We supply joint modules to a large maker of small robots, which reopens our prices every year.
We need a standard-size digital metal-gear servo motor to drive arm and leg joints.

1. Quantity: 20,000 a year. This is a middle-priced product. Cost counts at every price talk, but stripped gears cost us more.
2. At 7.4 V: 3.48 N·m (35 kg·cm) at stall, and 400°/s without load.
3. It must hold and lift 1.16 N·m without a time limit, in still air at 25 °C. The usual load is 3.55 kg at the end of a 25 mm horn.
4. Travel is 90° each way. Even at full torque it must not turn more than 10° past either end.
5. Free play at the horn: 1° at most.
6. It must know its position at switch-on without a homing move. It may go slack when the power is cut.
7. It drops into our present bay: a 41 × 21 mm panel opening with four 4.5 mm holes on 48 × 10 mm, centred on it. The output shaft stands on the long centreline, 9.2 mm from the middle. There is 37 mm of room below the panel face and 16 mm above.
8. Our horns stay: 25-tooth spline, 5.9 mm across, 4 mm deep, clamped from the side.
9. Mass: 85 g at most, with lead.
10. Supply of 4 to 8.4 V and pulses of 500 to 2,500 µs come through the usual three-way plug at 2.54 mm pitch, supply in the middle. Its contacts take 5 A at peak. The lead is at least 130 mm long, and a tug on it must not reach the electronics.
11. Use is indoors and dry. No grease may reach the horn.
12. Our repair bench must be able to change gears with hand tools.
13. The maker has a general precision shop (milling, turning, gear cutting, grinding, sheet metal, moulding, printing) and buys in castings, extrusions, forgings, sintered parts, heat treatment, coatings, electronics and catalogue parts.

---

**What the joint asks**

The usual load takes 3.55 kg × 9.81 × 0.025 m = 0.87 N·m, less than the lasting 1.16 N·m. Heat is therefore sized at 1.16 N·m and strength at the 3.48 N·m stall. At stall a 25 mm horn also pulls sideways on the shaft with 3.48/0.025 = 139 N.

**A narrow window for the ratio**

The bay allows a body 20 mm wide, which leaves room for a 17 mm motor between 1.45 mm walls. I take a coreless 17 × 20 mm motor: 3.55 mN·m per ampere, 1.06 Ω, 19,800 rpm. The plug's contacts take 5 A, so the board limits current to 4.8 A, which gives 17 mN·m.

I estimate the greased gears at 75% efficiency. Stall torque then needs a ratio of at least 3.48/(0.017 × 0.75) = 273. Speed allows at most 19,800/66.7 = 297. I choose 9:49, 12:49, 13:48 and 12:42, together 287:1. That gives 3.7 N·m, and 413°/s before drag.

Three stages would save a gear, but each would need about 6.6:1. A last pinion of 12 teeth at module 0.4 would then drive a 79-tooth wheel, 32 mm across. Four spur stages fit.

**Folding the train over the motor**

With every gear on its own axis in line, the centres add up to 37.6 mm. Output and motor shaft are only 19.4 mm apart, and wheels of nearly 15 mm leave no width for a zigzag. So gears 1 and 3 share a centre pin, 10.8 mm from the output, and gear 2 turns on a second pin 9.1 mm further on.

That second pin stands almost over the motor shaft and cannot reach down past it. A hood on the gear deck bridges the motor pinion and holds the pin, and gear 2 is a cup that covers the hood.

**Teeth and pins at stall**

The last mesh carries 3.48 N·m/8.4 mm = 414 N. Over a 4.3 mm face at module 0.4 that is 241 MPa, or about 770 MPa at the tooth root with a form factor of 3.2. This rules out brass. The three steel pinions are 16MnCr5, turned, reamed, hobbed and case-hardened. Their three wheels are 42CrMo4, broached and pressed onto their pinions' turned-down teeth, so flanks carry the torque. Of the gears, only the motor pinion, at 12.6 N, is brass.

The 2 mm centre pin spans 10.8 mm between its bushes. The last mesh alone bends it with 414 × (5.55 × 5.25/10.8 − 4.3/8) = about 900 N·mm, or 1,140 MPa. With the radial force and the other mesh I expect 1,200 MPa or more. Hardened bearing steel bears that for stalls, not for endless reversals. A 2.5 mm pin would leave the first pinion a rim of only 0.3 mm.

**Holding the output shaft**

Plain bushes would be cheaper. At a friction of 0.12, though, they would lose about 0.23 N·m at stall, more than the 0.2 N·m in hand. I use ball bearings: 6 × 13 × 3.5 mm above and 5 × 11 × 3 mm below. With the horn's pull at mid-spline, mesh and horn together load them with up to 430 and 250 N, against static ratings of 440 and 280 N. They must be the open type, since the shielded ones are 5 mm wide.

The output gear has a spline, a wheel and a stop lug in one piece. Metal injection moulding forms the lug and spline without milling. The wheel is then hobbed, and the journals are ground after hardening.

**Stops for the full torque**

The lug under the output wheel meets two solid stops of the deck at 95° each way. At stall it presses with 3,480/6.54 = 532 N on 8.5 mm², which is 62 MPa. A pin pressed into the wheel would add a piece and a fit to the most loaded gear.

**A case that cools the motor**

Lifting 1.16 N·m takes 1.5 A, and 1.5² × 1.06 = 2.4 W of heat. An all-plastic case is cheapest but keeps that heat around the can. The middle case is therefore aluminium 6063, with the motor in a close bore and heat-sink compound in the 0.05 mm gap. With an estimated 22 K/W from winding to air the rise is 53 K. Counting the copper's rising resistance, I expect 92 °C in a winding good for 130 °C.

A die casting needs a dearer die and would still have to be bored for the motor. The section is the same along its length, so I use an extrusion. It is sawn, milled at both ends, bored, tapped and anodised.

The covers and deck are PA6-GF30. Their bearing seats, ribs and bosses come out of the mould, which suits 20,000 a year, and the covers' walls get 0.5° of draft. Top and bottom covers are clamped by four M2 screws from below.

The pins stand in the deck and end in the top cover, so these two must line up. Six lands on the deck's edge cross the seam, 0.03 mm tight on each side in both the middle case and the cover.

**Knowing the angle, and getting wires out**

A potentiometer under the output turns one to one with it and reads correctly from switch-on. Its 220° covers the 190° between stops. A magnetic sensor would not wear, but needs a second small board and its wiring.

The control board lies on the motor's brush cap. Motor tags and potentiometer pins pass through it and are soldered directly, so the lead's three cores are the only wires. A TPU strain relief, moulded onto the lead, has a flange 7.2 mm wide behind a 5.4 mm notch. An O-ring on the shaft, squeezed 15%, keeps the grease in.

**Assembly and repair**

Pins, lower bearing, motor and potentiometer go onto the deck, and the deck is pressed into the middle case. The gears drop on from above: gear 1, gear 2, output, gear 3. The top cover follows, and two M1.6 screws keep the gearbox shut when it is turned over. Its free play is measured now, and a thicker output gear goes in where that is over 1°. Then come the board with its lead, five solder joints, the bottom cover and the long screws. For repair, six screws free the top cover, and all gears but the motor pinion lift off by hand.

**Check against the brief**

- Cost at 20,000 a year: not costed.
- Stripped gears: not shown. The 770 MPa at stall leaves out shocks, so every mesh has to be worked out with those of your joints, then tested.
- Stall torque: 3.7 N·m expected against 3.48. To be tested, as it rests on the efficiency.
- Speed: 413°/s before drag against 400. To be tested.
- Lasting torque: 92 °C expected. To be tested.
- Travel: ±90° met, with stops at ±95°, 5° past each end against 10°. Their strength at full torque is to be worked out for a warm deck, and tested.
- Free play: to be tested. The nominal is about 0.9°, but with one output gear for all I expect about a third of a lot between 1.0° and 1.2°. The moulded centre distance sets it, and tighter flanks in every servo would bind. Output gears are therefore to be hobbed in three tooth thicknesses, 0.02 mm apart; the model has only the thinnest. At the wheel's pitch radius, 0.02 mm takes off 0.02/8.4 rad = 0.14°, and 0.04 mm takes off 0.27°. The middle gear brings 1.1° down to 0.96°, and the thickest brings 1.2° down to 0.93°. This costs measuring, stock and the reopening of about a third of the gearboxes. Whether it keeps every servo within 1° is to be tested.
- Position at switch-on: met, with 220° of potentiometer for 190°.
- Bay: met. The body is 40.1 × 20 mm in a 41 × 21 mm opening, with 33 of 37 mm used below the panel face and 14.5 of 16 mm above. Holes (48 × 10 mm) and shaft (9.2 mm) are in place. The lead's sleeve sticks out 4.8 mm near the bottom, so that end goes in first, tilted.
- Horn: spline to size, with 25 teeth, 5.9 mm across and 4 mm long. Try a real horn on the first mouldings.
- Mass: servos of this class weigh about 70 g, but the pieces here add up to about 80 g, against 85. To be weighed.
- Plug and lead: pitch, wire order and length met, with about 150 mm of lead against 130. The 4.8 A limit may stray by only 4% before it passes the contacts' 5 A, so the tolerance of its shunt and comparator has to be worked out. The tug is to be tested.
- Supply and pulses: to be tested. On a 4 V supply a 4 V regulator would have no headroom. The board still has one, which must become a 3.3 V low-dropout type; that leaves 4 − 3.3 = 0.7 V.
- Grease: to be tested. The seams have no gaskets, which dry indoor use allows.
- Repair with hand tools: met for the output gear and gears 1 to 3, but a spare output gear must have the same tooth thickness as the old one, which a label on the top cover must name. Missed for the motor pinion, which is pressed on under the hood: to reach it, the board must be unsoldered and the motor unscrewed and drawn out from below. Would a spare motor with its pinion on, changed with a soldering iron, suit your bench?

Weak spots still open: the upper bearing has almost no static reserve at 3.48 N·m and none at the 3.7 N·m I expect, and the centre pin is not made for repeated reversals at stall. Either the bearing needs a higher static rating, or each servo's current limit must be set to stall just above 3.48 N·m. How often do your joints reverse at stall? The pin's fatigue life must be worked out for that. The stops are not made for a full load falling into them with the power off. The board must therefore short the motor when its supply fails, which slows a load of 1.16 N·m to 1.16 × 1.06/(287 × 0.00355)² = 1.2 rad/s. The circuit that does this without power has to be worked out, and the stops tested at that speed. There is no fuse, so the host must provide one. A failed bridge can still heat the motor with 8.4/1.06 = 7.9 A, which sinks below 4.8 A as the winding gets hot. The board therefore needs a slow fuse too, which bears short stalls at 4.8 A but blows when such a current lasts; its rating has to be worked out, and tested with a failed bridge at both 4 and 8.4 V. The stronger bearing or the current limit set for each servo, the short, the fuse, the 3.3 V regulator, the thicker output gears, their label and the spare motor are not in the model below yet, and all but the last hold up its release.

design.py (build123d, millimetres) builds the pieces and their assembly, and ends with product, the parts list, where each made piece names the folder of its shop programs. Its other words: bodies: what moves as one, the first standing still; joins: how the copies of a body hold; joints: a tree, each at 0 in the pose drawn; couples: gears, screws, belts and cables; cables: drawn only; order: each copy with the way it comes from, and how far; show: about six seconds of the product at work; stands: false if it is held, hung or bolted down; mounted: what a wall, door or bench holds; yearly: how many are made in a year; spec: the ratings, loads, sizes and flows of such a product; drives: what moves each axis; tools: tool points with their payload; tolerances: datums, sizes and fits that matter, by piece. Part 1 of 2:

FILE: design.py
"""Standard-size digital servo, 35 kg cm: a coreless motor and four steel spur stages in a three-part case."""

from collections import namedtuple
from math import acos, cos, radians, sin, tan

from build123d import *


# ---------------------------------------------------------------- the case, outside
LENGTH, WIDTH, HEIGHT, CORNER_R = 40, 20, 42.5, 1
LOWER_SEAM, UPPER_SEAM, LEDGE_Z, LEDGE_R = 5, 27.5, 39.5, 0.4
DRAFT = 0.5  # on the walls of the moulded covers
CROWN_L, CROWN_W, CROWN_R, CROWN_DRAFT, CROWN_EDGE_R = 37.2, 17.5, 0.6, 2, 0.3
CREASE_X, CROWN_END_Z = 4.6, 40.6
LABEL_X, LABEL_W, LABEL_DEPTH = (CREASE_X, 16.9), 14.5, 0.2
BOSS_D, BOSS_TOP, BOSS_EDGE_R = 11.4, 43.4, 0.5
NOTCH_D = 4
TAB_L, TAB_W, TAB_T, TAB_Z = 55, 18, 2.5, 33
MOUNT_PITCH, MOUNT_D = (48, 10), 4.5  # the hole pattern of a standard-size servo bay
RIB_L, RIB_H, RIB_T, RIB_ANGLE = 4.2, 2.3, 1.5, 28
HEAD_POCKET_D, HEAD_POCKET_H, CORNER_GAP = 3.2, 1, 2.6

# ---------------------------------------------------------------- gears
# shift and topping (what is turned off the tips) count in modules; thinner is the gear's share of the backlash.
PRESSURE_ANGLE = 20
Gear = namedtuple("Gear", "module teeth shift topping thinner", defaults=(0, 0.02))
MOTOR_PINION, WHEEL_1 = Gear(0.3, 9, 0.5, 0.2), Gear(0.3, 49, -0.82, 0, 0.06)  # the finest module that is hobbed
PINION_1, WHEEL_2 = Gear(0.3, 12, 0.45, 0.05), Gear(0.3, 49, -0.62)
PINION_2, WHEEL_3 = Gear(0.3, 13, 0.45, 0.05), Gear(0.3, 48, -0.62)
PINION_3, OUTPUT_WHEEL = Gear(0.4, 12, 0.45, 0.05), Gear(0.4, 42, -0.45, 0, 0.01)


def tip_d(gear):
    return gear.module * (gear.teeth + 2 + 2 * (gear.shift - gear.topping))


def root_d(gear):
    return gear.module * (gear.teeth - 2.5 + 2 * gear.shift)


def spigot_d(pinion):
    """A pinion's teeth are turned down to this where its wheel sits on them."""
    return round(root_d(pinion) + 2.2 * pinion.module, 1)


def pilot_d(pinion):
    """Its wheel is drilled to this before it is broached, which clears the fillets at the pinion's roots."""
    return round(root_d(pinion) + 0.7 * pinion.module, 1)


# ---------------------------------------------------------------- axes
OUTPUT_X = -9.2
OUTPUT_CENTRES, SECOND_CENTRES, MOTOR_CENTRES = 10.8, 9.1, 8.6  # from the centre pin; the wheels' shifts suit them
CENTRE_X = OUTPUT_X + OUTPUT_CENTRES
SECOND_X, MOTOR_X = CENTRE_X + SECOND_CENTRES, CENTRE_X + MOTOR_CENTRES
TRAVEL, STOP_ANGLE = 90, 95  # commanded each way, and where the output's lug meets the deck's stops

# ---------------------------------------------------------------- the case, inside
ROOM_L, ROOM_W, ROOM_R = 37.6, 18, 1.6  # the gear room, and the rebates in both ends of the middle case
SLIP, PILOT_PLAY = 0.05, 0.1  # play on each side: of a small round pilot; of a moulded cover, and of the deck between its lands
LEAD_IN, ROOT_R = 0.3, 0.3  # chamfers; inside corners
CASE_SCREWS, CASE_SCREW_L, CASE_HOLE_D, CASE_PILOT_D, CASE_BOSS_R = (35, 15), 35, 2.2, 1.7, 2.1
COVER_SCREW_X, COVER_SCREW_Y, COVER_SCREW_L = -3.7, 8.1, 18  # between the two large wheels
COVER_HOLE_D, COVER_HEAD_D, COVER_THREAD_L, COVER_DRILL_L, COVER_BOSS_R = 1.8, 2.8, 5, 6.5, 1.7
SMALL_THREAD, SMALL_PITCH = 1.6, 0.35
CEILING_Z, ROOF_T, CORING_L, CORING_W, SPINE_T, CROSS_RIB_T = 38.1, 1.2, 34.8, 15, 1.2, 0.9
SEAT_WALL, NOTCH_PAD_R, SCREW_PAD_W, SCREW_PAD_Y = 1.2, 3, 3.4, 8.05
CORNER_CORE_D, CORNER_CORES = 1.5, [(-16.6, 4.3), (-14.3, 6.9)]  # core the roof's corners beside the upper bearing
BAY_WALL, MOTOR_WALL, PORT_BOSS_R, PORT_SLIT, BAY_R = 1.6, 1.4, 2.4, 1.5, 0.6
FLOOR_T, LIP_T, LIP_H, LIP_GAP, LOWER_REBATE = 1.3, 0.8, 0.8, 7, 2  # the rebate also clears the low parts on the board
BOARD_POST_X, BOARD_POST_Y, BOARD_POST, BOARD_PIP = (-13.6, 12.9), 7.1, (1.3, 2.4), (0.6, 0.25)
DECK_Z, DECK_TOP, RIM_H, RIM_GAP = 25.4, 27, 1, 18
LAND_X, LAND_W, LAND_PRESS, DECK_PIP = 12, 3.5, 0.03, (0.9, 0.6)  # the lands' press is on each side
HOOD_R, HOOD_ROOF, HOOD_BOSS_R, HOOD_TOP, PINION_ROOM_D, WHEEL_ROOM = 3.6, (29, 30.1), 2.1, 32.8, 4.2, 0.2
STOP_TOP, STOP_END_X, WELL_Z, WELL_FLOOR_T, WELL_WALL = 30.2, -1.7, 26, 1.2, 0.7

# ---------------------------------------------------------------- gear train: heights from, to
# The gears are drawn lying on their thrust faces. Each stack can rise by 0.2 and the output by END_PLAY;
# wheels that overlap then still pass each other by 0.2 or more.
MOTOR_PINION_Z = (26.7, 28.7)
PINION_1_Z, WHEEL_1_Z = (27.3, 30.4), (27.4, 28.4)
PINION_2_Z, WHEEL_2_Z, CUP_TOP_Z = (HOOD_TOP, 37.9), (28.8, 30.1), (33.05, 34.85)
PINION_3_Z, WHEEL_3_Z = (PINION_1_Z[1], 37.9), (35.4, 37.7)
OUTPUT_WHEEL_Z, END_PLAY = (30.7, 35), 0.1
CUP_D, CUP_BORE = 9.6, 7.8
COLLAR_D, COLLAR_H = 3, 0.15  # the smooth thrust face at each end of a steel pinion
CENTRE_PIN, SECOND_PIN, SECOND_PIN_Z = (2, 15), (1.5, 10), 29.9  # diameter, length
RUNNING_PLAY, BUSH_PLAY, JOURNAL_PLAY = 0.03, 0.005, 0.01  # on the diameter: a pinion on its pin; a pin in the cover; the output in its bearings
BORE_BAND = (-0.01, 0.01)  # the limits of the hardened bores of the last two pinions, whose play adds to the output's backlash
CENTRE_BUSH, COVER_BUSH, BUSH_FLANGE = (5, 2.5), (3.6, 2), (6, 0.3)  # diameter, length
METAL_PRESS, SEAT_PRESS, PIN_PRESS = 0.02, 0.04, 0.015  # interference on the diameter: in metal; in a moulded seat, before a bush is knurled; in the hood
CRUSH = 0.04  # how far a moulded pip, or a face of the coupler, is squeezed
EDGE = 0.15  # chamfer of small turned pieces
# Bore, outside, width of the open 686 and 685 (the shielded ones are 5 wide and don't fit), whose static ratings are 440 and 280 N.
# At stall the last mesh gives them 240 and 200 N, and a 25 mm horn adds 190 and 50 N at most.
UPPER_BEARING, LOWER_BEARING = (6, 13, 3.5), (5, 11, 3)
SEAT_BAND = (-0.065, SEAT_PRESS)  # the limits of a bearing's moulded seat, which is never wider than the ring
RING_LAND, RING_RELIEF = 0.8, 0.15  # a seat's floor bears on the outer ring only
UPPER_SHOULDER_D, LOWER_SHOULDER_D, SHOULDER_R, CORE_D, CORE_TOP = 6.5, 5.8, 0.3, 2.8, 44
LUG_R, LUG_T, LUG_Z, LUG_ROOT_R = 7.7, 2.4, 26.2, 0.5  # meets a stop on 8.5 mm2: 62 MPa at stall
O_RING, GLAND_D, GLAND_TOP, SHAFT_HOLE_D = (6, 0.8), 7.35, 42.85, 6.2
COUPLER_D, COUPLER_L, COUPLER_HOLE_L, KEY_W, KEY_H, FLUTE_R, FLUTE_DEPTH = 3.7, 4.5, 5, 1.5, 1, 0.6, 0.2
FOOT_L, FOOT_BORE, SLEEVE_D = 2, (2.2, 2.5), 3.5  # the coupler's pressed foot, its bore's diameter and depth, and the free sleeve above it
FOOT_BAND, SLEEVE_BAND, FLAT_BAND = (-0.035, 0.035), (-0.065, 0), 0.04  # the limits of the foot and its hole, of the sleeve's bore, and of its flat: all stay tight

# The 25T servo serration, 5.9 across, with tooth and groove alike at mid depth; its end is closed, for a clamping horn.
SPLINE_TEETH, SPLINE_D, SPLINE_ROOT_D, SPLINE_LAND, SPLINE_Z = 25, 5.9, 5.35, 0.1, (43.5, 47.5)

# ---------------------------------------------------------------- motor, potentiometer and board
MOTOR_D, MOTOR_L, MOTOR_SHAFT_D, MOTOR_NOSE, MOTOR_CAP, MOTOR_TAIL = 17, 20, 1.5, (5, 1), (15.6, 0.3), (4, 0.8)
MOTOR_SCREW_Y, MOTOR_THREAD_L, MOTOR_TAG_Y, MOTOR_TAG = 5.5, 3, 4.8, (1.2, 0.3, 2)
MOTOR_BORE, NOSE_PLAY = MOTOR_D + 2 * SLIP, 0.03
POT_Z, POT_SIDE, POT_H, POT_EAR, POT_SCREW_X, POT_PILOT = 21.8, 10, 4.5, (3.6, 1), 7, (1.4, 3.5)
POT_NOSE, POT_SHAFT_D, POT_SHAFT_L, POT_FLAT = (4, 0.9), 2, 5.5, 0.5
POT_PIN_X, POT_PIN_PITCH, POT_PIN = -4.4, 2.54, (0.7, 14)
BOARD_X, BOARD_W, BOARD_T = (-15.1, 14.5), 15.8, 1
LEAD_PAD_X, PAD_PITCH, WIRE_HOLE_D, TAG_HOLE_D = -3.2, 2.3, 1, 1.5

# ---------------------------------------------------------------- lead
LEAD_Z, LEAD_D, LEAD_WEB = 3.25, 1.3, 0.7
RELIEF_L, RELIEF_ROOT, RELIEF_TIP = 4.8, (6, 3.5), (5.3, 2.7)
RELIEF_NECK_W, RELIEF_SILL, RELIEF_FLANGE = 5.3, 1.8, (7.2, 1)  # in the wall and behind it
PLUG_PITCH, PLUG_NOSE, PLUG_TAIL = 2.54, (2.6, 7.8, 9), (2.2, 7.2, 5)  # the standard sizes of a three-way servo plug for 2.54 mm pin headers
PLUG_AT, PLUG_LEAN, PLUG_TWIST = (142.2, -46, 30.5), 5, 18

# ---------------------------------------------------------------- worked out
LOWER_BEARING_Z = WELL_Z - LOWER_BEARING[2]
UPPER_SEAT_TOP = CEILING_Z + UPPER_BEARING[2]
BOARD_Z = DECK_Z - MOTOR_L - BOARD_T  # it lies on the motor's brush cap
TRAY_L, TRAY_W = ROOM_L - 2 * (PILOT_PLAY + LIP_T), ROOM_W - 2 * (PILOT_PLAY + LIP_T)
COVER_SCREWS = [(COVER_SCREW_X, side * COVER_SCREW_Y) for side in (-1, 1)]
MOTOR_SCREWS = [(MOTOR_X, side * MOTOR_SCREW_Y) for side in (-1, 1)]
POT_SCREWS = [(OUTPUT_X + side * POT_SCREW_X, 0) for side in (-1, 1)]
CORNERS = [(sx * CASE_SCREWS[0] / 2, sy * CASE_SCREWS[1] / 2) for sx in (-1, 1) for sy in (-1, 1)]
BUSH_SEATS = [(CENTRE_X, CENTRE_BUSH), (SECOND_X, COVER_BUSH)]
LEAD_PADS = [(LEAD_PAD_X, k * PAD_PITCH) for k in (-1, 0, 1)]
MOTOR_PADS = [(MOTOR_X, side * MOTOR_TAG_Y) for side in (-1, 1)]
POT_PADS = [(OUTPUT_X + POT_PIN_X, k * POT_PIN_PITCH) for k in (-1, 0, 1)]
UP, DOWN = (Align.CENTER, Align.CENTER, Align.MIN), (Align.CENTER, Align.CENTER, Align.MAX)


def level(z):
    return Plane.XY.offset(z)


def span(heights):
    return heights[1] - heights[0]


def crown_z(x):
    """Height of the sloping part of the top cover."""
    return HEIGHT - (x - CREASE_X) * (HEIGHT - CROWN_END_Z) / (CROWN_L / 2 - CREASE_X)


# ================================================================ sketches that several pieces share
def teeth(gear, outside=None):
    """Involute teeth, the first on +X; outside cuts them short."""
    count, pitch_r = gear.teeth, gear.module * gear.teeth / 2
    base_r, root_r, tip_r = pitch_r * cos(radians(PRESSURE_ANGLE)), root_d(gear) / 2, (outside or tip_d(gear)) / 2
    thickness = gear.module * (radians(90) + 2 * gear.shift * tan(radians(PRESSURE_ANGLE))) - gear.thinner

    def involute(r):
        pressure = acos(min(base_r / r, 1))
        return tan(pressure) - pressure

    def point(r, side, tooth=0):
        turn = radians(360 * tooth / count) + side * (thickness / (2 * pitch_r) + involute(pitch_r) - involute(r))
        return r * cos(turn), r * sin(turn)

    foot_r = max(base_r, root_r)
    with BuildLine() as tooth:
        for side in (-1, 1):
            Spline(*[point(foot_r + (tip_r - foot_r) * k / 4, side) for k in range(5)])
            if foot_r > root_r:
                Line(point(root_r, side), point(foot_r, side))
        ThreePointArc(point(tip_r, -1), point(tip_r, 0), point(tip_r, 1))
        ThreePointArc(point(root_r, 1), point(root_r, 0, 0.5), point(root_r, -1, 1))
    with BuildSketch() as outline:
        add(Face(Wire([edge.rotate(Axis.Z, 360 * k / count) for k in range(count) for edge in tooth.edges()])))
    return outline.sketch


def toothed_hole(pinion):
    """The broached hole of a wheel: tight on the tips of its pinion's turned-down teeth, and size on size on their flanks, which carry the torque."""
    with BuildSketch() as hole:
        add(teeth(pinion, spigot_d(pinion) - METAL_PRESS))
        Circle(pilot_d(pinion) / 2)
    return hole.sketch


def serration():
    """The spline's V teeth, the first on +X, with a narrow land at each tip and root."""
    corners = []
    for k in range(2 * SPLINE_TEETH):
        radius = (SPLINE_ROOT_D if k % 2 else SPLINE_D) / 2
        corners += [Vector(radius, side * SPLINE_LAND / 2).rotate(Axis.Z, 180 * k / SPLINE_TEETH) for side in (-1, 1)]
    with BuildSketch() as outline:
        Polygon(*corners, align=None)
    return outline.sketch


def ribbon():
    """The section of the lead, across X."""
    with BuildSketch(Plane.YZ) as section:
        with GridLocations(LEAD_D, 0, 3, 1):
            Circle(LEAD_D / 2)
        Rectangle(2 * LEAD_D, LEAD_WEB)
    return section.sketch


def corner_blocks(radius):
    """Four blocks that reach from outside the corners to this far round the case screws."""
    side = 10
    with BuildSketch() as blocks:
        with GridLocations(*(pitch + side - 2 * radius for pitch in CASE_SCREWS), 2, 2):
            RectangleRounded(side, side, radius)
    return blocks.sketch


def wall_bosses(radius):
    """Two round-ended blocks that reach from outside the long walls to this far round the cover screws."""
    with BuildSketch() as bosses:
        for x, y in COVER_SCREWS:
            SlotCenterPoint((x, y * 1.5), (x, y), 2 * radius)
    return bosses.sketch


def sharp_corners(sketch):
    """The vertices of a sketch at which its outline turns."""
    def turns(vertex):
        ends = [edge.tangent_at(t) for edge in sketch.edges() for t in (0, 1) if (edge.position_at(t) - Vector(vertex)).length < 1e-4]
        return abs(ends[0].dot(ends[-1])) < 0.999
    return [vertex for vertex in sketch.vertices() if turns(vertex)]


def room(length, width, mouth_z, floor_z):
    """The inside of a cover between its four screw bosses, drafted from the mouth."""
    with BuildPart() as inside:
        with BuildSketch(level(mouth_z)):
            Rectangle(length, width)
            add(corner_blocks(CASE_BOSS_R), mode=Mode.SUBTRACT)
        extrude(amount=floor_z - mouth_z, taper=DRAFT)
    return inside.part


def case_section(bore):
    """The extruded section of the middle case: electronics bay, motor pocket and four open screw ports."""
    with BuildSketch() as bay:
        with Locations(((MOTOR_X - LENGTH / 2 + BAY_WALL) / 2, 0)):
            Rectangle(MOTOR_X + LENGTH / 2 - BAY_WALL, WIDTH - 2 * BAY_WALL)
        with Locations((MOTOR_X, 0)):
            Circle(MOTOR_D / 2 + MOTOR_WALL, mode=Mode.SUBTRACT)
        add(corner_blocks(PORT_BOSS_R), mode=Mode.SUBTRACT)
        with Locations(*COVER_SCREWS):
            Circle(COVER_BOSS_R, mode=Mode.SUBTRACT)
        fillet(sharp_corners(bay.sketch_local), BAY_R)
    with BuildSketch() as section:
        RectangleRounded(LENGTH, WIDTH, CORNER_R)
        add(bay.sketch, mode=Mode.SUBTRACT)
        with Locations((MOTOR_X, 0)):
            Circle(bore / 2, mode=Mode.SUBTRACT)
        with Locations(*CORNERS):
            Circle(CASE_HOLE_D / 2, mode=Mode.SUBTRACT)
        for x, y in CORNERS:
            inward = (Vector(MOTOR_X if x > 0 else OUTPUT_X, 0) - Vector(x, y)).normalized()
            SlotCenterPoint(Vector(x, y) + inward * PORT_BOSS_R, (x, y), PORT_SLIT, mode=Mode.SUBTRACT)
    return section.sketch


def turned(*corners):
    """Half the section of a round piece, from (diameter, z) corners."""
    with BuildSketch(Plane.XZ) as section:
        with BuildLine():
            Polyline(*[(d / 2, z) for d, z in corners], close=True)
        make_face()
    return section.sketch


# ================================================================ the case
def make_top_cover():
    with BuildSketch() as coring:
        with Locations((COVER_SCREW_X, 0)):
            Rectangle(CORING_L / 2 - COVER_SCREW_X, CORING_W, align=(Align.MIN, Align.CENTER))
        add(corner_blocks(CASE_BOSS_R + 0.2), mode=Mode.SUBTRACT)
        add(wall_bosses(NOTCH_PAD_R), mode=Mode.SUBTRACT)
        with Locations((OUTPUT_X, 0)):
            Circle(UPPER_BEARING[1] / 2 + SEAT_WALL, mode=Mode.SUBTRACT)
            Rectangle(SECOND_X - OUTPUT_X, SPINE_T, align=(Align.MIN, Align.CENTER), mode=Mode.SUBTRACT)
        for x, (bush_d, _) in BUSH_SEATS:
            with Locations((x, 0)):
                Circle(bush_d / 2 + SEAT_WALL, mode=Mode.SUBTRACT)
                Rectangle(CROSS_RIB_T, WIDTH, mode=Mode.SUBTRACT)
        fillet(sharp_corners(coring.sketch_local), ROOT_R)
        with Locations(*[(x, side * y) for x, y in CORNER_CORES for side in (-1, 1)]):
            Circle(CORNER_CORE_D / 2)
    with BuildPart() as hollow:
        extrude(coring.sketch.moved(Pos(Z=CEILING_Z)), HEIGHT - ROOF_T - CEILING_Z)
        with BuildSketch(Plane.XZ):
            Polygon((CREASE_X, HEIGHT - ROOF_T), (LENGTH / 2, crown_z(LENGTH / 2) - ROOF_T), (LENGTH / 2, HEIGHT), (CREASE_X, HEIGHT), align=None)
        extrude(amount=WIDTH, both=True, mode=Mode.SUBTRACT)

    with BuildPart() as crown:
        with BuildSketch(level(LEDGE_Z)):
            RectangleRounded(CROWN_L, CROWN_W, CROWN_R)
        extrude(amount=HEIGHT - LEDGE_Z, taper=CROWN_DRAFT)
        with BuildSketch(Plane.XZ):
            Polygon((CREASE_X, HEIGHT), (LENGTH / 2, crown_z(LENGTH / 2)), (LENGTH / 2, HEIGHT), align=None)
        extrude(amount=WIDTH, both=True, mode=Mode.SUBTRACT)
        extrude(wall_bosses(NOTCH_D / 2).moved(Pos(Z=LEDGE_Z)), HEIGHT - LEDGE_Z, mode=Mode.SUBTRACT)
        roofs = [face for face in crown.faces() if face.normal_at().Z > 0.9]
        fillet([edge for face in roofs for edge in face.edges() if abs(edge.center().X - CREASE_X) > 0.01], CROWN_EDGE_R)

    with BuildPart() as cover:
        with BuildSketch(level(UPPER_SEAM)):
            RectangleRounded(LENGTH, WIDTH, CORNER_R)
        extrude(amount=LEDGE_Z - UPPER_SEAM, taper=DRAFT)
        fillet(cover.edges().group_by(Axis.Z)[-1], LEDGE_R)
        add(crown.part)
        with Locations((OUTPUT_X, 0, HEIGHT)):
            Cylinder(BOSS_D / 2, BOSS_TOP - HEIGHT, align=UP)
        fillet(cover.edges().group_by(Axis.Z)[-1], BOSS_EDGE_R)

        # The shallow panel for the label
        with BuildSketch(Plane.XZ):
            Polygon(*[(x, crown_z(x) - LABEL_DEPTH) for x in LABEL_X], (LABEL_X[1], HEIGHT), (LABEL_X[0], HEIGHT), align=None)
        extrude(amount=LABEL_W / 2, both=True, mode=Mode.SUBTRACT)

        # Tabs and their ribs; under a tab the end wall is drafted the other way
        with BuildSketch(level(TAB_Z)):
            RectangleRounded(TAB_L, TAB_W, CORNER_R)
            with GridLocations(*MOUNT_PITCH, 2, 2):
                Circle(MOUNT_D / 2, mode=Mode.SUBTRACT)
        extrude(amount=TAB_T)
        with BuildSketch(Plane.XZ.shift_origin((0, 0, TAB_Z + TAB_T))):
            Trapezoid(LENGTH + 2 * RIB_L, RIB_H, RIB_ANGLE, align=(Align.CENTER, Align.MIN))
        extrude(amount=RIB_T / 2, both=True)
        with BuildSketch(Plane.XZ.shift_origin((0, 0, UPPER_SEAM))):
            Trapezoid(LENGTH + 2 * (TAB_Z - UPPER_SEAM) * tan(radians(DRAFT)), TAB_Z - UPPER_SEAM, 90 - DRAFT, rotation=180, align=(Align.CENTER, Align.MAX))
        extrude(amount=TAB_W / 2, both=True)

        # Gear room, and the cored roof, whose cross ribs take the pins' load to the walls
        add(room(ROOM_L, ROOM_W, UPPER_SEAM, CEILING_Z), mode=Mode.SUBTRACT)
        add(hollow.part, mode=Mode.SUBTRACT)

        # A pad stiffens each wall under a cover screw
        with BuildSketch(level(CEILING_Z)):
            with Locations((COVER_SCREW_X, 0)):
                Rectangle(SCREW_PAD_W, ROOM_W + 1)
                Rectangle(SCREW_PAD_W, 2 * SCREW_PAD_Y, mode=Mode.SUBTRACT)
        extrude(amount=UPPER_SEAM - CEILING_Z, taper=DRAFT)

        # Seats of the upper bearing and the two bushes; the O-ring's gland is shut from below by the bearing's inner ring
        with Locations(Plane((OUTPUT_X, 0, CEILING_Z), z_dir=(0, 0, -1))):
            add(bearing_seat(UPPER_BEARING), mode=Mode.SUBTRACT)
        mouth_z = UPPER_SEAT_TOP + RING_RELIEF
        bore = turned((0, mouth_z), (GLAND_D + 2 * LEAD_IN, mouth_z), (GLAND_D, mouth_z + 0.2), (GLAND_D, GLAND_TOP),
                      (SHAFT_HOLE_D, GLAND_TOP), (SHAFT_HOLE_D, BOSS_TOP), (0, BOSS_TOP))
        revolve(bore.moved(Pos(X=OUTPUT_X)), Axis((OUTPUT_X, 0, 0), (0, 0, 1)), mode=Mode.SUBTRACT)
        for x, (bush_d, bush_l) in BUSH_SEATS:
            with Locations(Plane((x, 0, CEILING_Z), z_dir=(0, 0, -1))):
                add(pocket(bush_d - SEAT_PRESS, bush_l), mode=Mode.SUBTRACT)

        # Pilot holes of the case screws
        with Locations(*[(x, y, UPPER_SEAM) for x, y in CORNERS]):
            Cone(CASE_PILOT_D / 2, CASE_PILOT_D / 2 - (CEILING_Z - UPPER_SEAM) * tan(radians(DRAFT)), CEILING_Z - UPPER_SEAM, align=UP, mode=Mode.SUBTRACT)
            Cone(CASE_HOLE_D / 2, CASE_PILOT_D / 2 - 0.1, 0.4, align=UP, mode=Mode.SUBTRACT)

        # The cover screws sit flush in the notches and run down a groove in each pad
        with Locations(*[(x, y, UPPER_SEAM) for x, y in COVER_SCREWS]):
            Cone(COVER_HOLE_D / 2 + (LEDGE_Z - UPPER_SEAM) * tan(radians(DRAFT)), COVER_HOLE_D / 2, LEDGE_Z - UPPER_SEAM, align=UP, mode=Mode.SUBTRACT)
        with Locations(*[(x, y, LEDGE_Z) for x, y in COVER_SCREWS]):
            Cone(0, COVER_HEAD_D / 2, COVER_HEAD_D / 2, align=DOWN, mode=Mode.SUBTRACT)
    return cover.part


def pocket(d, depth, lead_in=LEAD_IN):
    """A round seat with a chamfered mouth at z = 0, to be taken out of a piece."""
    with BuildPart() as seat:
        revolve(turned((0, 0), (d + 2 * lead_in, 0), (d, -lead_in), (d, -depth), (0, -depth)), Axis.Z)
    return seat.part


def bearing_seat(size, lead_in=LEAD_IN):
    """The same for a ball bearing, which is pressed in by its outer ring until that meets the floor."""
    _, outside, width = size
    with BuildPart() as seat:
        add(pocket(outside - SEAT_PRESS, width, lead_in))
        Cylinder(outside / 2 - RING_LAND, width + RING_RELIEF, align=DOWN)
    return seat.part


def make_middle_case():
    with BuildPart() as case:
        extrude(case_section(MOTOR_BORE).moved(Pos(Z=LOWER_SEAM)), UPPER_SEAM - LOWER_SEAM)
        # Rebates for the deck and the bottom cover
        for z, depth in ((DECK_Z, UPPER_SEAM - DECK_Z), (LOWER_SEAM, LOWER_REBATE)):
            with BuildSketch(level(z)):
                RectangleRounded(ROOM_L, ROOM_W, ROOM_R)
            extrude(amount=depth, mode=Mode.SUBTRACT)
        # M1.6 for the cover screws
        with Locations(*[(x, y, DECK_Z) for x, y in COVER_SCREWS]):
            Hole(SMALL_THREAD / 2, COVER_THREAD_L)
            Hole((SMALL_THREAD - SMALL_PITCH) / 2, COVER_DRILL_L)
    return case.part


def make_bottom_cover():
    with BuildPart() as cover:
        with BuildSketch(level(LOWER_SEAM)):
            RectangleRounded(LENGTH, WIDTH, CORNER_R)
        extrude(amount=-LOWER_SEAM, taper=DRAFT)
        add(room(TRAY_L, TRAY_W, LOWER_SEAM, FLOOR_T), mode=Mode.SUBTRACT)

        # The lip that pilots in the middle case, open at the screws, at the strain relief and beside the motor
        with BuildSketch(level(LOWER_SEAM)):
            Rectangle(ROOM_L - 2 * PILOT_PLAY, ROOM_W - 2 * PILOT_PLAY)
            Rectangle(TRAY_L, TRAY_W, mode=Mode.SUBTRACT)
            add(corner_blocks(CASE_HOLE_D / 2 + 0.2), mode=Mode.SUBTRACT)
            with Locations((LENGTH / 2, 0)):
                Rectangle(LENGTH / 2, RELIEF_FLANGE[0] + 1.4, mode=Mode.SUBTRACT)
            with Locations((MOTOR_X, 0)):
                Rectangle(LIP_GAP, WIDTH, mode=Mode.SUBTRACT)
        extrude(amount=LIP_H)
        tops = cover.edges().group_by(Axis.Z)[-1]
        chamfer([e for e in tops if abs(e.center().X) > ROOM_L / 2 - 0.2 or abs(e.center().Y) > ROOM_W / 2 - 0.2], LEAD_IN)

        # Posts back the board and keep it on the motor; their pips crush to suit its thickness
        posts, post_top = [(x, side * BOARD_POST_Y) for x in BOARD_POST_X for side in (-1, 1)], BOARD_Z + CRUSH - BOARD_PIP[1]
        with BuildSketch(level(FLOOR_T)):
            with Locations(*posts):
                Rectangle(*BOARD_POST)
        extrude(amount=post_top - FLOOR_T, taper=DRAFT)
        with Locations(*[(x, y, post_top) for x, y in posts]):
            Cone(BOARD_PIP[0] / 2, BOARD_PIP[0] / 4, BOARD_PIP[1], align=UP)

        # The screw heads sit in pockets that open through the corners
        with BuildSketch():
            with Locations(*CORNERS):
                Circle(HEAD_POCKET_D / 2)
            for x, y in CORNERS:
                SlotCenterPoint((x + 2 * x / abs(x), y + 2 * y / abs(y)), (x, y), CORNER_GAP)
        extrude(amount=HEAD_POCKET_H, mode=Mode.SUBTRACT)
        with Locations(*[(x, y, HEAD_POCKET_H) for x, y in CORNERS]):
            Cone(CASE_HOLE_D / 2, CASE_HOLE_D / 2 + 0.05, LOWER_SEAM - HEAD_POCKET_H, align=UP, mode=Mode.SUBTRACT)

        # The notch of the strain relief
        with BuildSketch(Plane.YZ.offset(LENGTH / 2).shift_origin((LENGTH / 2, 0, LOWER_SEAM))):
            Trapezoid(RELIEF_NECK_W + 2 * SLIP, LOWER_SEAM - RELIEF_SILL, 90 - DRAFT, rotation=180, align=(Align.CENTER, Align.MIN))
        extrude(amount=-(LENGTH - TRAY_L) / 2 - 0.5, mode=Mode.SUBTRACT)
    return cover.part


def land(reach):
    """An upright pad on the deck's edge, at this reach along +Y, with a lead-in at each end."""
    top = UPPER_SEAM + RIM_H
    inner, outer = reach - PILOT_PLAY - LEAD_IN, reach + LAND_PRESS
    with BuildPart() as pad:
        with BuildSketch(Plane.YZ):
            Polygon((inner, DECK_Z), (outer, DECK_Z + 2 * LEAD_IN), (outer, top - LEAD_IN), (inner, top), align=None)
        extrude(amount=LAND_W / 2, both=True)
    return pad.part


def lug_sweep():
    """All that lies on the free side of the two stop faces, about the output's axis."""
    with BuildSketch() as sweep:
        for side in (-1, 1):
            with Locations(Rot(Z=side * (180 - STOP_ANGLE))):
                with Locations((WIDTH / 2, side * (WIDTH - LUG_T) / 2)):
                    Rectangle(WIDTH, WIDTH)
        Rectangle(WIDTH, WIDTH, align=(Align.MAX, Align.CENTER))
    return sweep.sketch.moved(Pos(X=OUTPUT_X))


def make_gear_deck():
    """The plate under the gears"""
    wheel_r, seat_r, well_r = tip_d(WHEEL_1) / 2 + WHEEL_ROOM, LOWER_BEARING[1] / 2, LUG_R + WHEEL_ROOM
    with BuildPart() as deck:
        with BuildSketch(level(DECK_Z)):
            RectangleRounded(ROOM_L - 2 * PILOT_PLAY, ROOM_W - 2 * PILOT_PLAY, ROOM_R - PILOT_PLAY)
            add(corner_blocks(CASE_HOLE_D / 2 + 0.1), mode=Mode.SUBTRACT)
        extrude(amount=DECK_TOP - DECK_Z)
        chamfer(deck.edges().group_by(Axis.Z)[0], LEAD_IN)

        # Rims that pilot the top cover
        with BuildSketch(level(DECK_TOP)):
            Rectangle(ROOM_L - 2 * PILOT_PLAY, ROOM_W - 2 * PILOT_PLAY)
            Rectangle(TRAY_L, TRAY_W, mode=Mode.SUBTRACT)
            Rectangle(RIM_GAP, WIDTH, mode=Mode.SUBTRACT)
            add(corner_blocks(CASE_BOSS_R + 2 * ROOT_R), mode=Mode.SUBTRACT)
        extrude(amount=UPPER_SEAM + RIM_H - DECK_TOP)
        tops = deck.edges().group_by(Axis.Z)[-1]
        chamfer([e for e in tops if abs(e.center().X) > ROOM_L / 2 - 0.2 or abs(e.center().Y) > ROOM_W / 2 - 0.2], LEAD_IN)

        # Six lands cross the seam, tight in the middle case and in the top cover, and dowel all three together
        with Locations(*[Pos(X=x) * Rot(Z=turn) for x in (-LAND_X, LAND_X) for turn in (0, 180)]):
            add(land(ROOM_W / 2))
        with Locations(Rot(Z=90), Rot(Z=-90)):
            add(land(ROOM_L / 2))

        # The cover's screw bosses crush two pips at each corner, which clamps the deck on its ledge
        offset = CASE_BOSS_R - DECK_PIP[0] / 2 + SLIP
        for length, width in ((CASE_SCREWS[0] - 2 * offset, CASE_SCREWS[1] + 1), (CASE_SCREWS[0] + 1, CASE_SCREWS[1] - 2 * offset)):
            with Locations((0, 0, DECK_TOP)):
                with GridLocations(length, width, 2, 2):
                    Cone(DECK_PIP[0] / 2 - SLIP, DECK_PIP[1] / 2, UPPER_SEAM + CRUSH - DECK_TOP, align=UP)

        # The hood bridges the motor pinion and carries the second pin; gear 1 drops past it
        with BuildPart(mode=Mode.ADD):
            with Locations((SECOND_X, 0, DECK_TOP)):
                Cone(HOOD_R, HOOD_R - SLIP, HOOD_ROOF[1] - DECK_TOP, align=UP)
                Cone(HOOD_BOSS_R + SLIP, HOOD_BOSS_R, HOOD_TOP - DECK_TOP, align=UP)
            with Locations((CENTRE_X, 0, DECK_TOP)):
                Cone(wheel_r, wheel_r + SLIP, HOOD_TOP - DECK_TOP, align=UP, mode=Mode.SUBTRACT)
        with Locations((SECOND_X, 0, HOOD_TOP)):
            add(pocket(SECOND_PIN[0] - PIN_PRESS, HOOD_TOP - SECOND_PIN_Z, EDGE), mode=Mode.SUBTRACT)

        # The motor's pilot, whole all round, the room of its pinion, and its screws
        with Locations(Plane((MOTOR_X, 0, DECK_Z), z_dir=(0, 0, -1))):
            add(pocket(MOTOR_NOSE[0] + 2 * NOSE_PLAY, MOTOR_NOSE[1] + 0.1), mode=Mode.SUBTRACT)
        add(pinion_room(), mode=Mode.SUBTRACT)
        with Locations(*[(x, y, DECK_TOP) for x, y in MOTOR_SCREWS]):
            Hole(COVER_HOLE_D / 2, DECK_TOP - DECK_Z)

        # The housing of the lower bearing, with the bosses of the potentiometer's screws, and the floor of the lug's well
        with BuildSketch(level(POT_Z)) as housing:
            with Locations((OUTPUT_X, 0)):
                Circle(seat_r + SEAT_WALL)
                SlotCenterToCenter(2 * POT_SCREW_X, POT_EAR[0])
            fillet(sharp_corners(housing.sketch_local), BAY_R)
        extrude(amount=DECK_Z - POT_Z)
        with BuildSketch(level(DECK_Z)):
            with Locations((OUTPUT_X, 0)):
                Circle(well_r + WELL_WALL)
            with Locations((COVER_SCREW_X - COVER_BOSS_R - BAY_R, 0)):
                Rectangle(WIDTH, WIDTH - 2 * (BAY_WALL + EDGE), align=(Align.MAX, Align.CENTER), mode=Mode.INTERSECT)
        extrude(amount=WELL_Z - WELL_FLOOR_T - DECK_Z)

        # Two solid stops fill the corners between the output and gear 1; their faces run on down to the floor of the well
        with BuildSketch(level(DECK_TOP)):
            with Locations((OUTPUT_X, 0)):
                Rectangle(STOP_END_X - OUTPUT_X, 2 * well_r, align=(Align.MIN, Align.CENTER))
                Circle(seat_r + PILOT_PLAY, mode=Mode.SUBTRACT)
            add(lug_sweep(), mode=Mode.SUBTRACT)
            with Locations((CENTRE_X, 0)):
                Circle(wheel_r, mode=Mode.SUBTRACT)
        extrude(amount=STOP_TOP - DECK_TOP)
        with BuildSketch(level(WELL_Z)):
            add(lug_sweep())
            with Locations((OUTPUT_X, 0)):
                Circle(well_r, mode=Mode.INTERSECT)
                Circle(seat_r + PILOT_PLAY)
        extrude(amount=DECK_TOP - WELL_Z, mode=Mode.SUBTRACT)
        extrude(wall_bosses(COVER_HOLE_D / 2).moved(Pos(Z=DECK_Z)), STOP_TOP - DECK_Z, mode=Mode.SUBTRACT)

        # Seats of the lower bearing and the bush, and the potentiometer's pilot and screws
        with Locations((OUTPUT_X, 0, WELL_Z)):
            add(bearing_seat(LOWER_BEARING, PILOT_PLAY + SEAT_PRESS / 2), mode=Mode.SUBTRACT)
        with Locations((CENTRE_X, 0, DECK_TOP)):
            add(pocket(CENTRE_BUSH[0] - SEAT_PRESS, DECK_TOP - DECK_Z, EDGE), mode=Mode.SUBTRACT)
        with Locations(Plane((OUTPUT_X, 0, POT_Z), z_dir=(0, 0, -1))):
            add(pocket(POT_NOSE[0] + 2 * SLIP, LOWER_BEARING_Z - POT_Z), mode=Mode.SUBTRACT)
        with Locations(*[Plane((x, y, POT_Z), z_dir=(0, 0, -1)) for x, y in POT_SCREWS]):
            add(pocket(*POT_PILOT, EDGE), mode=Mode.SUBTRACT)
    return deck.part


def pinion_room():
    """The room under the hood's roof, which the mould forms through the motor's pilot."""
    with BuildPart() as core:
        with Locations((MOTOR_X, 0, DECK_Z)):
            Cone(PINION_ROOM_D / 2 + SLIP, PINION_ROOM_D / 2 - SLIP, HOOD_ROOF[0] - DECK_Z, align=UP)
    return core.part


def make_strain_relief():
    """Moulded onto the lead, to whose PVC it bonds."""
    wall_x = TRAY_L / 2
    with BuildPart() as relief:
        with BuildSketch(Plane.YZ.offset(LENGTH / 2)):
            Rectangle(*RELIEF_ROOT)
        with BuildSketch(Plane.YZ.offset(LENGTH / 2 + RELIEF_L)):
            Rectangle(*RELIEF_TIP)
        loft()
        # The neck in the wall, and the flange that takes a pull on the lead
        with Locations((wall_x, 0, LOWER_SEAM - LEAD_Z)):
            Box(LENGTH / 2 - wall_x, RELIEF_NECK_W, LOWER_SEAM - RELIEF_SILL, align=(Align.MIN, Align.CENTER, Align.MAX))
            Box(RELIEF_FLANGE[1], RELIEF_FLANGE[0], RELIEF_ROOT[1], align=(Align.MAX, Align.CENTER, Align.MAX))
        extrude(ribbon(), LENGTH, mode=Mode.SUBTRACT)
    return relief.part


# ================================================================ the gear train
def pinion(gear, heights, bore, spigot=None):
    """A pinion from z = 0 up; with spigot, its teeth are turned down over that length at the lower end, and it has a collar at each end."""
    length, step, clear = span(heights), spigot_d(gear), 2 * tip_d(gear)
    with BuildPart() as piece:
        extrude(teeth(gear), length)
        if spigot:
            revolve(turned((COLLAR_D, 0), (COLLAR_D, COLLAR_H), (step - EDGE, COLLAR_H), (step, COLLAR_H + EDGE), (step, spigot), (clear, spigot), (clear, 0)), Axis.Z, mode=Mode.SUBTRACT)
            revolve(turned((COLLAR_D, length), (COLLAR_D, length - COLLAR_H), (clear, length - COLLAR_H), (clear, length)), Axis.Z, mode=Mode.SUBTRACT)
        revolve(turned((0, 0), (bore + EDGE, 0), (bore, EDGE / 2), (bore, length - EDGE / 2), (bore + EDGE, length), (0, length)), Axis.Z, mode=Mode.SUBTRACT)
    return piece.part


SPIGOT_1, SPIGOT_2, SPIGOT_3 = WHEEL_1_Z[1] - PINION_1_Z[0], CUP_TOP_Z[1] - PINION_2_Z[0], PINION_3_Z[1] - WHEEL_3_Z[0]
# The bores are reamed before the thin case is hardened, and not honed; that and the pressed wheel move them by under 0.01
CENTRE_BORE, SECOND_BORE = CENTRE_PIN[0] + RUNNING_PLAY, SECOND_PIN[0] + RUNNING_PLAY


def make_motor_pinion():
    return pinion(MOTOR_PINION, MOTOR_PINION_Z, MOTOR_SHAFT_D - METAL_PRESS)


def make_pinion_1():
    return pinion(PINION_1, PINION_1_Z, CENTRE_BORE, SPIGOT_1)


def make_pinion_2():
    return pinion(PINION_2, PINION_2_Z, SECOND_BORE, SPIGOT_2)


def make_pinion_3():
    return pinion(PINION_3, PINION_3_Z, CENTRE_BORE, SPIGOT_3)


def mouth_d(its_pinion):
    """The lead-in of a toothed hole reaches past the ends of its tooth spaces."""
    return spigot_d(its_pinion) + EDGE


def pinion_seat(its_pinion, height):
    """A toothed hole from z = 0 up, with its lead-in at the top, to be taken out of a wheel."""
    with BuildPart() as seat:
        extrude(toothed_hole(its_pinion), height)
        with Locations((0, 0, height)):
            Cone(1, mouth_d(its_pinion) / 2, mouth_d(its_pinion) / 2 - 1, align=DOWN)
    return seat.part


def flat_wheel(gear, heights, its_pinion):
    with BuildPart() as wheel:
        extrude(teeth(gear), span(heights))
        add(pinion_seat(its_pinion, span(heights)), mode=Mode.SUBTRACT)
    return wheel.part


def make_wheel_1():
    return flat_wheel(WHEEL_1, WHEEL_1_Z, PINION_1)


def make_wheel_3():
    return flat_wheel(WHEEL_3, WHEEL_3_Z, PINION_3)


CUP_DEPTH, CUP_H = (z - WHEEL_2_Z[0] for z in CUP_TOP_Z)


def make_wheel_2():
    """A cup with teeth round its mouth, which covers the hood."""
    with BuildPart() as wheel:
        extrude(teeth(WHEEL_2), span(WHEEL_2_Z))
        Cylinder(CUP_D / 2, CUP_H, align=UP)
        chamfer(wheel.edges().group_by(Axis.Z)[-1], LEAD_IN)
        Cylinder(CUP_BORE / 2, CUP_DEPTH, align=UP, mode=Mode.SUBTRACT)
        add(pinion_seat(PINION_2, CUP_H), mode=Mode.SUBTRACT)
    return wheel.part


LOWER_JOURNAL, UPPER_JOURNAL = LOWER_BEARING[0] - JOURNAL_PLAY, UPPER_BEARING[0] - JOURNAL_PLAY
SHOULDER_Z, JOURNAL_TOP = CEILING_Z - END_PLAY, SPLINE_Z[0] - LEAD_IN


def make_output_gear():
    low, high = LOWER_JOURNAL, UPPER_JOURNAL
    with BuildPart() as gear:
        extrude(teeth(OUTPUT_WHEEL).moved(Pos(Z=OUTPUT_WHEEL_Z[0])), span(OUTPUT_WHEEL_Z))
        extrude(serration().moved(Pos(Z=SPLINE_Z[0])), span(SPLINE_Z))
        revolve(turned((SPLINE_D - 2 * LEAD_IN, SPLINE_Z[1]), (SPLINE_D + 2 * LEAD_IN, SPLINE_Z[1] - 2 * LEAD_IN), (SPLINE_D + 2 * LEAD_IN, SPLINE_Z[1])), Axis.Z, mode=Mode.SUBTRACT)
        # Two journals, ground to slip into the bearings, and their shoulders; the O-ring runs on the upper one
        revolve(turned((0, LOWER_BEARING_Z), (low - 2 * EDGE, LOWER_BEARING_Z), (low, LOWER_BEARING_Z + EDGE), (low, WELL_Z),
                       (LOWER_SHOULDER_D, WELL_Z), (LOWER_SHOULDER_D + 0.1, OUTPUT_WHEEL_Z[0]), (UPPER_SHOULDER_D + 0.04, OUTPUT_WHEEL_Z[1]),
                       (UPPER_SHOULDER_D, SHOULDER_Z), (high, SHOULDER_Z), (high, JOURNAL_TOP), (SPLINE_D + 0.02, SPLINE_Z[0]), (0, SPLINE_Z[0])), Axis.Z)
        roots = [edge for edge in gear.edges().filter_by(GeomType.CIRCLE) if edge.is_closed and min(abs(edge.center().Z - z) for z in OUTPUT_WHEEL_Z) < 0.01]
        fillet(roots, SHOULDER_R)
        # The stop lug, a web between the shaft and the underside of the wheel
        with BuildPart():
            with BuildSketch(Plane.YZ.shift_origin((0, 0, OUTPUT_WHEEL_Z[0]))) as section:
                Rectangle(LUG_T, OUTPUT_WHEEL_Z[0] - LUG_Z, align=(Align.CENTER, Align.MAX))
                Rectangle(2 * LUG_T, 1, align=(Align.CENTER, Align.MIN))
                fillet([corner for corner in section.vertices() if abs(corner.Y) < 0.01 and abs(corner.X) < LUG_T - 0.01], LUG_ROOT_R)
            extrude(amount=-LUG_R)
            Cylinder(LUG_R, HEIGHT, align=UP, mode=Mode.INTERSECT)
        # The coupler's hole and key slot, and the cored shaft
        with Locations((0, 0, LOWER_BEARING_Z)):
            Cylinder(COUPLER_D / 2, COUPLER_HOLE_L, align=UP, mode=Mode.SUBTRACT)
            Cone(CORE_D / 2, CORE_D / 2 - (CORE_TOP - LOWER_BEARING_Z) * tan(radians(DRAFT)), CORE_TOP - LOWER_BEARING_Z, align=UP, mode=Mode.SUBTRACT)
            Box(2 * low, KEY_W, KEY_H, align=UP, mode=Mode.SUBTRACT)
    return gear.part


def pot_shaft_section(flat=POT_FLAT):
    with BuildSketch() as section:
        Circle(POT_SHAFT_D / 2)
        with Locations((POT_SHAFT_D / 2 - flat, 0)):
            Rectangle(POT_SHAFT_D, 2 * POT_SHAFT_D, align=(Align.MIN, Align.CENTER), mode=Mode.SUBTRACT)
    return section.sketch


def make_coupler():
    """Its foot is keyed and pressed in the output gear, and clears the potentiometer's shaft; its sleeve stands free, and stretches over the shaft's flat."""
    foot_d, (bore_d, bore_l) = COUPLER_D + 2 * CRUSH, FOOT_BORE
    with BuildPart() as coupler:
        revolve(turned((0, 0), (foot_d, 0), (foot_d, FOOT_L), (SLEEVE_D, FOOT_L + LEAD_IN), (SLEEVE_D, COUPLER_L - EDGE),
                       (SLEEVE_D - 2 * EDGE, COUPLER_L), (0, COUPLER_L)), Axis.Z)
        with PolarLocations(COUPLER_D / 2 + FLUTE_R - FLUTE_DEPTH, 8):
            Cylinder(FLUTE_R, COUPLER_L, align=UP, mode=Mode.SUBTRACT)
        with BuildSketch(Plane.YZ) as key:
            Rectangle(KEY_W + 2 * CRUSH, KEY_H, align=(Align.CENTER, Align.MIN))
            chamfer(key.vertices().group_by(Axis.Y)[-1], EDGE)
        extrude(amount=(LOWER_BEARING[0] - 0.5) / 2, both=True)
        extrude(pot_shaft_section(POT_FLAT + CRUSH), COUPLER_L, mode=Mode.SUBTRACT)
        revolve(turned((0, 0), (bore_d, 0), (bore_d, bore_l), (0, bore_l + bore_d / 2)), Axis.Z, mode=Mode.SUBTRACT)
    return coupler.part


def plain_bush(size, pin):
    """Knurled outside; the end of a gear pin slips into it."""
    with BuildPart() as bush:
        Cylinder(size[0] / 2, size[1], align=UP)
        Hole((pin[0] + BUSH_PLAY) / 2)
        chamfer(bush.edges().filter_by(GeomType.CIRCLE), EDGE)
    return bush.part


def make_centre_bush():
    return plain_bush(CENTRE_BUSH, CENTRE_PIN)


def make_cover_bush():
    return plain_bush(COVER_BUSH, SECOND_PIN)


DECK_BUSH_L = DECK_TOP - DECK_Z - 0.1


def make_deck_bush():
    """Knurled outside; its flange, from z = 0 up, is the thrust face of gear 1."""
    with BuildPart() as bush:
        Cylinder(CENTRE_BUSH[0] / 2, DECK_BUSH_L, align=DOWN)
        chamfer(bush.edges().group_by(Axis.Z)[0], EDGE)
        Cylinder(BUSH_FLANGE[0] / 2, BUSH_FLANGE[1], align=UP)
        with Locations((0, 0, BUSH_FLANGE[1])):
            add(pocket(CENTRE_PIN[0] - METAL_PRESS, DECK_BUSH_L + BUSH_FLANGE[1], EDGE), mode=Mode.SUBTRACT)
    return bush.part


# ================================================================ the board
TAIL_HOLE_D = MOTOR_TAIL[0] + 2 * PILOT_PLAY


def board_outline():
    with BuildSketch() as outline:
        with Locations((sum(BOARD_X) / 2, 0)):
            RectangleRounded(span(BOARD_X), BOARD_W, CORNER_R)
    return outline.sketch


def make_control_board():
    """It pilots on the motor's tail; the motor's tags and the potentiometer's pins pass through it and are soldered from below."""
    with BuildPart() as board:
        extrude(board_outline(), BOARD_T)
        with Locations((MOTOR_X, 0)):
            Hole(TAIL_HOLE_D / 2)
        with Locations(*MOTOR_PADS):
            Hole(TAG_HOLE_D / 2)
        with Locations(*LEAD_PADS, *POT_PADS):
            Hole(WIRE_HOLE_D / 2)
    return board.part


# ================================================================ bought parts
ROTOR_D, ROTOR_Z = 14, (-17.5, -3.5)  # the winding, inside the can


def make_motor_stator():
    """Can, magnet and plastic brush cap; the mounting face is at z = 0."""
    with BuildPart() as stator:
        Cylinder(MOTOR_D / 2, MOTOR_L - MOTOR_CAP[1], align=DOWN)
        chamfer(stator.edges().filter_by(GeomType.CIRCLE), LEAD_IN)
        Cylinder(MOTOR_CAP[0] / 2, MOTOR_L, align=DOWN)
        Cylinder(MOTOR_NOSE[0] / 2, MOTOR_NOSE[1], align=UP)
        with Locations((0, 0, -MOTOR_L)):
            Cylinder(MOTOR_TAIL[0] / 2, MOTOR_TAIL[1], align=DOWN)
            with GridLocations(0, 2 * MOTOR_TAG_Y, 1, 2):
                Box(*MOTOR_TAG, align=DOWN)
        with Locations((0, 0, ROTOR_Z[0] - 0.1)):
            Cylinder(ROTOR_D / 2 + 0.2, span(ROTOR_Z) + 0.2, align=UP, mode=Mode.SUBTRACT)
        with Locations((0, 0, MOTOR_NOSE[1])):
            Hole(MOTOR_SHAFT_D / 2 + 0.02, MOTOR_L + MOTOR_NOSE[1])
        with GridLocations(0, 2 * MOTOR_SCREW_Y, 1, 2):
            Hole(SMALL_THREAD / 2, MOTOR_THREAD_L)
    return stator.part


def make_motor_rotor():
    top = MOTOR_PINION_Z[1] - DECK_Z
    with BuildPart() as rotor:
        with Locations((0, 0, top)):
            Cylinder(MOTOR_SHAFT_D / 2, top + MOTOR_L - 0.2, align=DOWN)
        chamfer(rotor.edges().group_by(Axis.Z)[-1], EDGE)
        with Locations((0, 0, ROTOR_Z[0])):
            Cylinder(ROTOR_D / 2, span(ROTOR_Z), align=UP)
    return rotor.part


WIPER_D, WIPER_Z = 8, (-3, -1.2)  # the wiper's disc, inside the potentiometer

def make_pot_body():
    """The mounting face is at z = 0."""
    with BuildPart() as body:
        with BuildSketch():
            RectangleRounded(POT_SIDE, POT_SIDE, 1)
        extrude(amount=-POT_H)
        with BuildSketch():
            SlotCenterToCenter(2 * POT_SCREW_X, POT_EAR[0])
            with GridLocations(2 * POT_SCREW_X, 0, 2, 1):
                Circle(COVER_HOLE_D / 2, mode=Mode.SUBTRACT)
        extrude(amount=-POT_EAR[1])
        Cylinder(POT_NOSE[0] / 2, POT_NOSE[1], align=UP)
        with Locations((POT_PIN_X, 0, -POT_H)):
            with GridLocations(0, POT_PIN_PITCH, 1, 3):
                Cylinder(POT_PIN[0] / 2, POT_PIN[1], align=DOWN)
        chamfer(body.edges().group_by(Axis.Z)[0], POT_PIN[0] / 3)
        with Locations((0, 0, WIPER_Z[0] - 0.05)):
            Cylinder(WIPER_D / 2 + 0.1, span(WIPER_Z) + 0.1, align=UP, mode=Mode.SUBTRACT)
            Cylinder(POT_SHAFT_D / 2 + 0.02, POT_H, align=UP, mode=Mode.SUBTRACT)
    return body.part


def make_pot_shaft():
    with BuildPart() as shaft:
        with Locations((0, 0, WIPER_Z[0])):
            Cylinder(WIPER_D / 2, span(WIPER_Z), align=UP)
            Cylinder(POT_SHAFT_D / 2, POT_NOSE[1] - WIPER_Z[0], align=UP)
        extrude(pot_shaft_section(), POT_SHAFT_L)
        chamfer(shaft.edges().group_by(Axis.Z)[-1], LEAD_IN)
    return shaft.part


def bearing_ring(size, outer):
    bore, outside, width = size
    race = bore + 1.6
    with BuildPart() as ring:
        if outer:
            rim = outside - 2 * RING_LAND
            revolve(turned((rim, 0), (outside - EDGE, 0), (outside, EDGE / 2), (outside, width - EDGE / 2), (outside - EDGE, width), (rim, width),
                           (rim, width - 0.3), (race + 0.04, width - 0.3), (race + 0.04, 0.3), (rim, 0.3)), Axis.Z)
        else:
            revolve(turned((bore, 0), (race, 0), (race, width), (bore, width)), Axis.Z)
    return ring.part


def make_upper_outer_ring():
    return bearing_ring(UPPER_BEARING, True)


def make_upper_inner_ring():
    return bearing_ring(UPPER_BEARING, False)


def make_lower_outer_ring():
    return bearing_ring(LOWER_BEARING, True)


def make_lower_inner_ring():
    return bearing_ring(LOWER_BEARING, False)


def dowel(d, length):
    with BuildPart() as pin:
        Cylinder(d / 2, length, align=UP)
        chamfer(pin.edges().filter_by(GeomType.CIRCLE), 0.2)
    return pin.part


def make_centre_pin():
    return dowel(*CENTRE_PIN)


def make_second_pin():
    return dowel(*SECOND_PIN)


def make_o_ring():
    # Round, as sold; its gland squeezes it by 15% and is two thirds full
    with BuildPart() as ring:
        Torus(sum(O_RING) / 2, O_RING[1] / 2)
    return ring.part


def screw(d, length, head_d, head_h, sunk=False):
    """A cross-recessed screw with a pan or countersunk head; the shank points down."""
    top = 0 if sunk else head_h
    with BuildPart() as piece:
        Cylinder(d / 2, length, align=DOWN)
        chamfer(piece.edges().group_by(Axis.Z)[0], d / 8)
        if sunk:
            Cone(d / 2, head_d / 2, head_h, align=DOWN)
        else:
            Cylinder(head_d / 2, head_h, align=UP)
            fillet(piece.edges().group_by(Axis.Z)[-1], head_h / 2)
        with BuildSketch(level(top)):
            Rectangle(0.55 * head_d, 0.4)
            Rectangle(0.4, 0.55 * head_d)
        extrude(amount=-0.5, mode=Mode.SUBTRACT)
    return piece.part


def make_case_screw():
    return screw(2, CASE_SCREW_L, 3, 0.9)


def make_cover_screw():
    return screw(SMALL_THREAD, COVER_SCREW_L, COVER_HEAD_D, (COVER_HEAD_D - SMALL_THREAD) / 2, sunk=True)


def make_motor_screw():
    return screw(SMALL_THREAD, 4, 3.2, 1.3)


def make_pot_screw():
    return screw(1.7, 4, 3.2, 1.4)


PLUG_L, PLUG_ENTRY = PLUG_NOSE[2] + PLUG_TAIL[2], 2


def make_plug():
    # The wires enter at z = 0; housing and crimped sockets are one solid
    with BuildPart() as plug:
        Box(*PLUG_TAIL, align=UP)
        with Locations((0, 0, PLUG_TAIL[2])):
            Box(*PLUG_NOSE, align=UP)
        with GridLocations(0, PLUG_PITCH, 1, 3):
            Hole(LEAD_D / 2 + 0.05, PLUG_ENTRY)
        with BuildSketch(level(PLUG_L)):
            with GridLocations(0, PLUG_PITCH, 1, 3):
                Rectangle(1.7, 1.7)
        extrude(amount=-0.5, taper=35, mode=Mode.SUBTRACT)
        with Locations((0, 0, PLUG_L)):
            with GridLocations(0, PLUG_PITCH, 1, 3):
                Box(0.8, 0.8, 7, align=DOWN, mode=Mode.SUBTRACT)
    return plug.part


# ================================================================ the assembly, at mid travel
def meshed(left, turn, right):
    """The turn of a gear on the +X side of another, which puts each tooth in its gap."""
    return 180 - (180 + left.teeth * turn) / right.teeth


GEAR_3_TURN = meshed(OUTPUT_WHEEL, 0, PINION_3)
GEAR_2_TURN = meshed(WHEEL_3, GEAR_3_TURN, PINION_2) % 360
GEAR_1_TURN = (180 + meshed(WHEEL_2, 180 + GEAR_2_TURN, PINION_1)) % 360
MOTOR_TURN = meshed(WHEEL_1, GEAR_1_TURN, MOTOR_PINION) % 360
PLUG_PLACE = Pos(PLUG_AT) * Rot(Y=PLUG_LEAN) * Rot(Z=PLUG_TWIST)

if __name__ == "__main__":
    case_screw, cover_screw = make_case_screw(), make_cover_screw()
    motor_screw, pot_screw = make_motor_screw(), make_pot_screw()
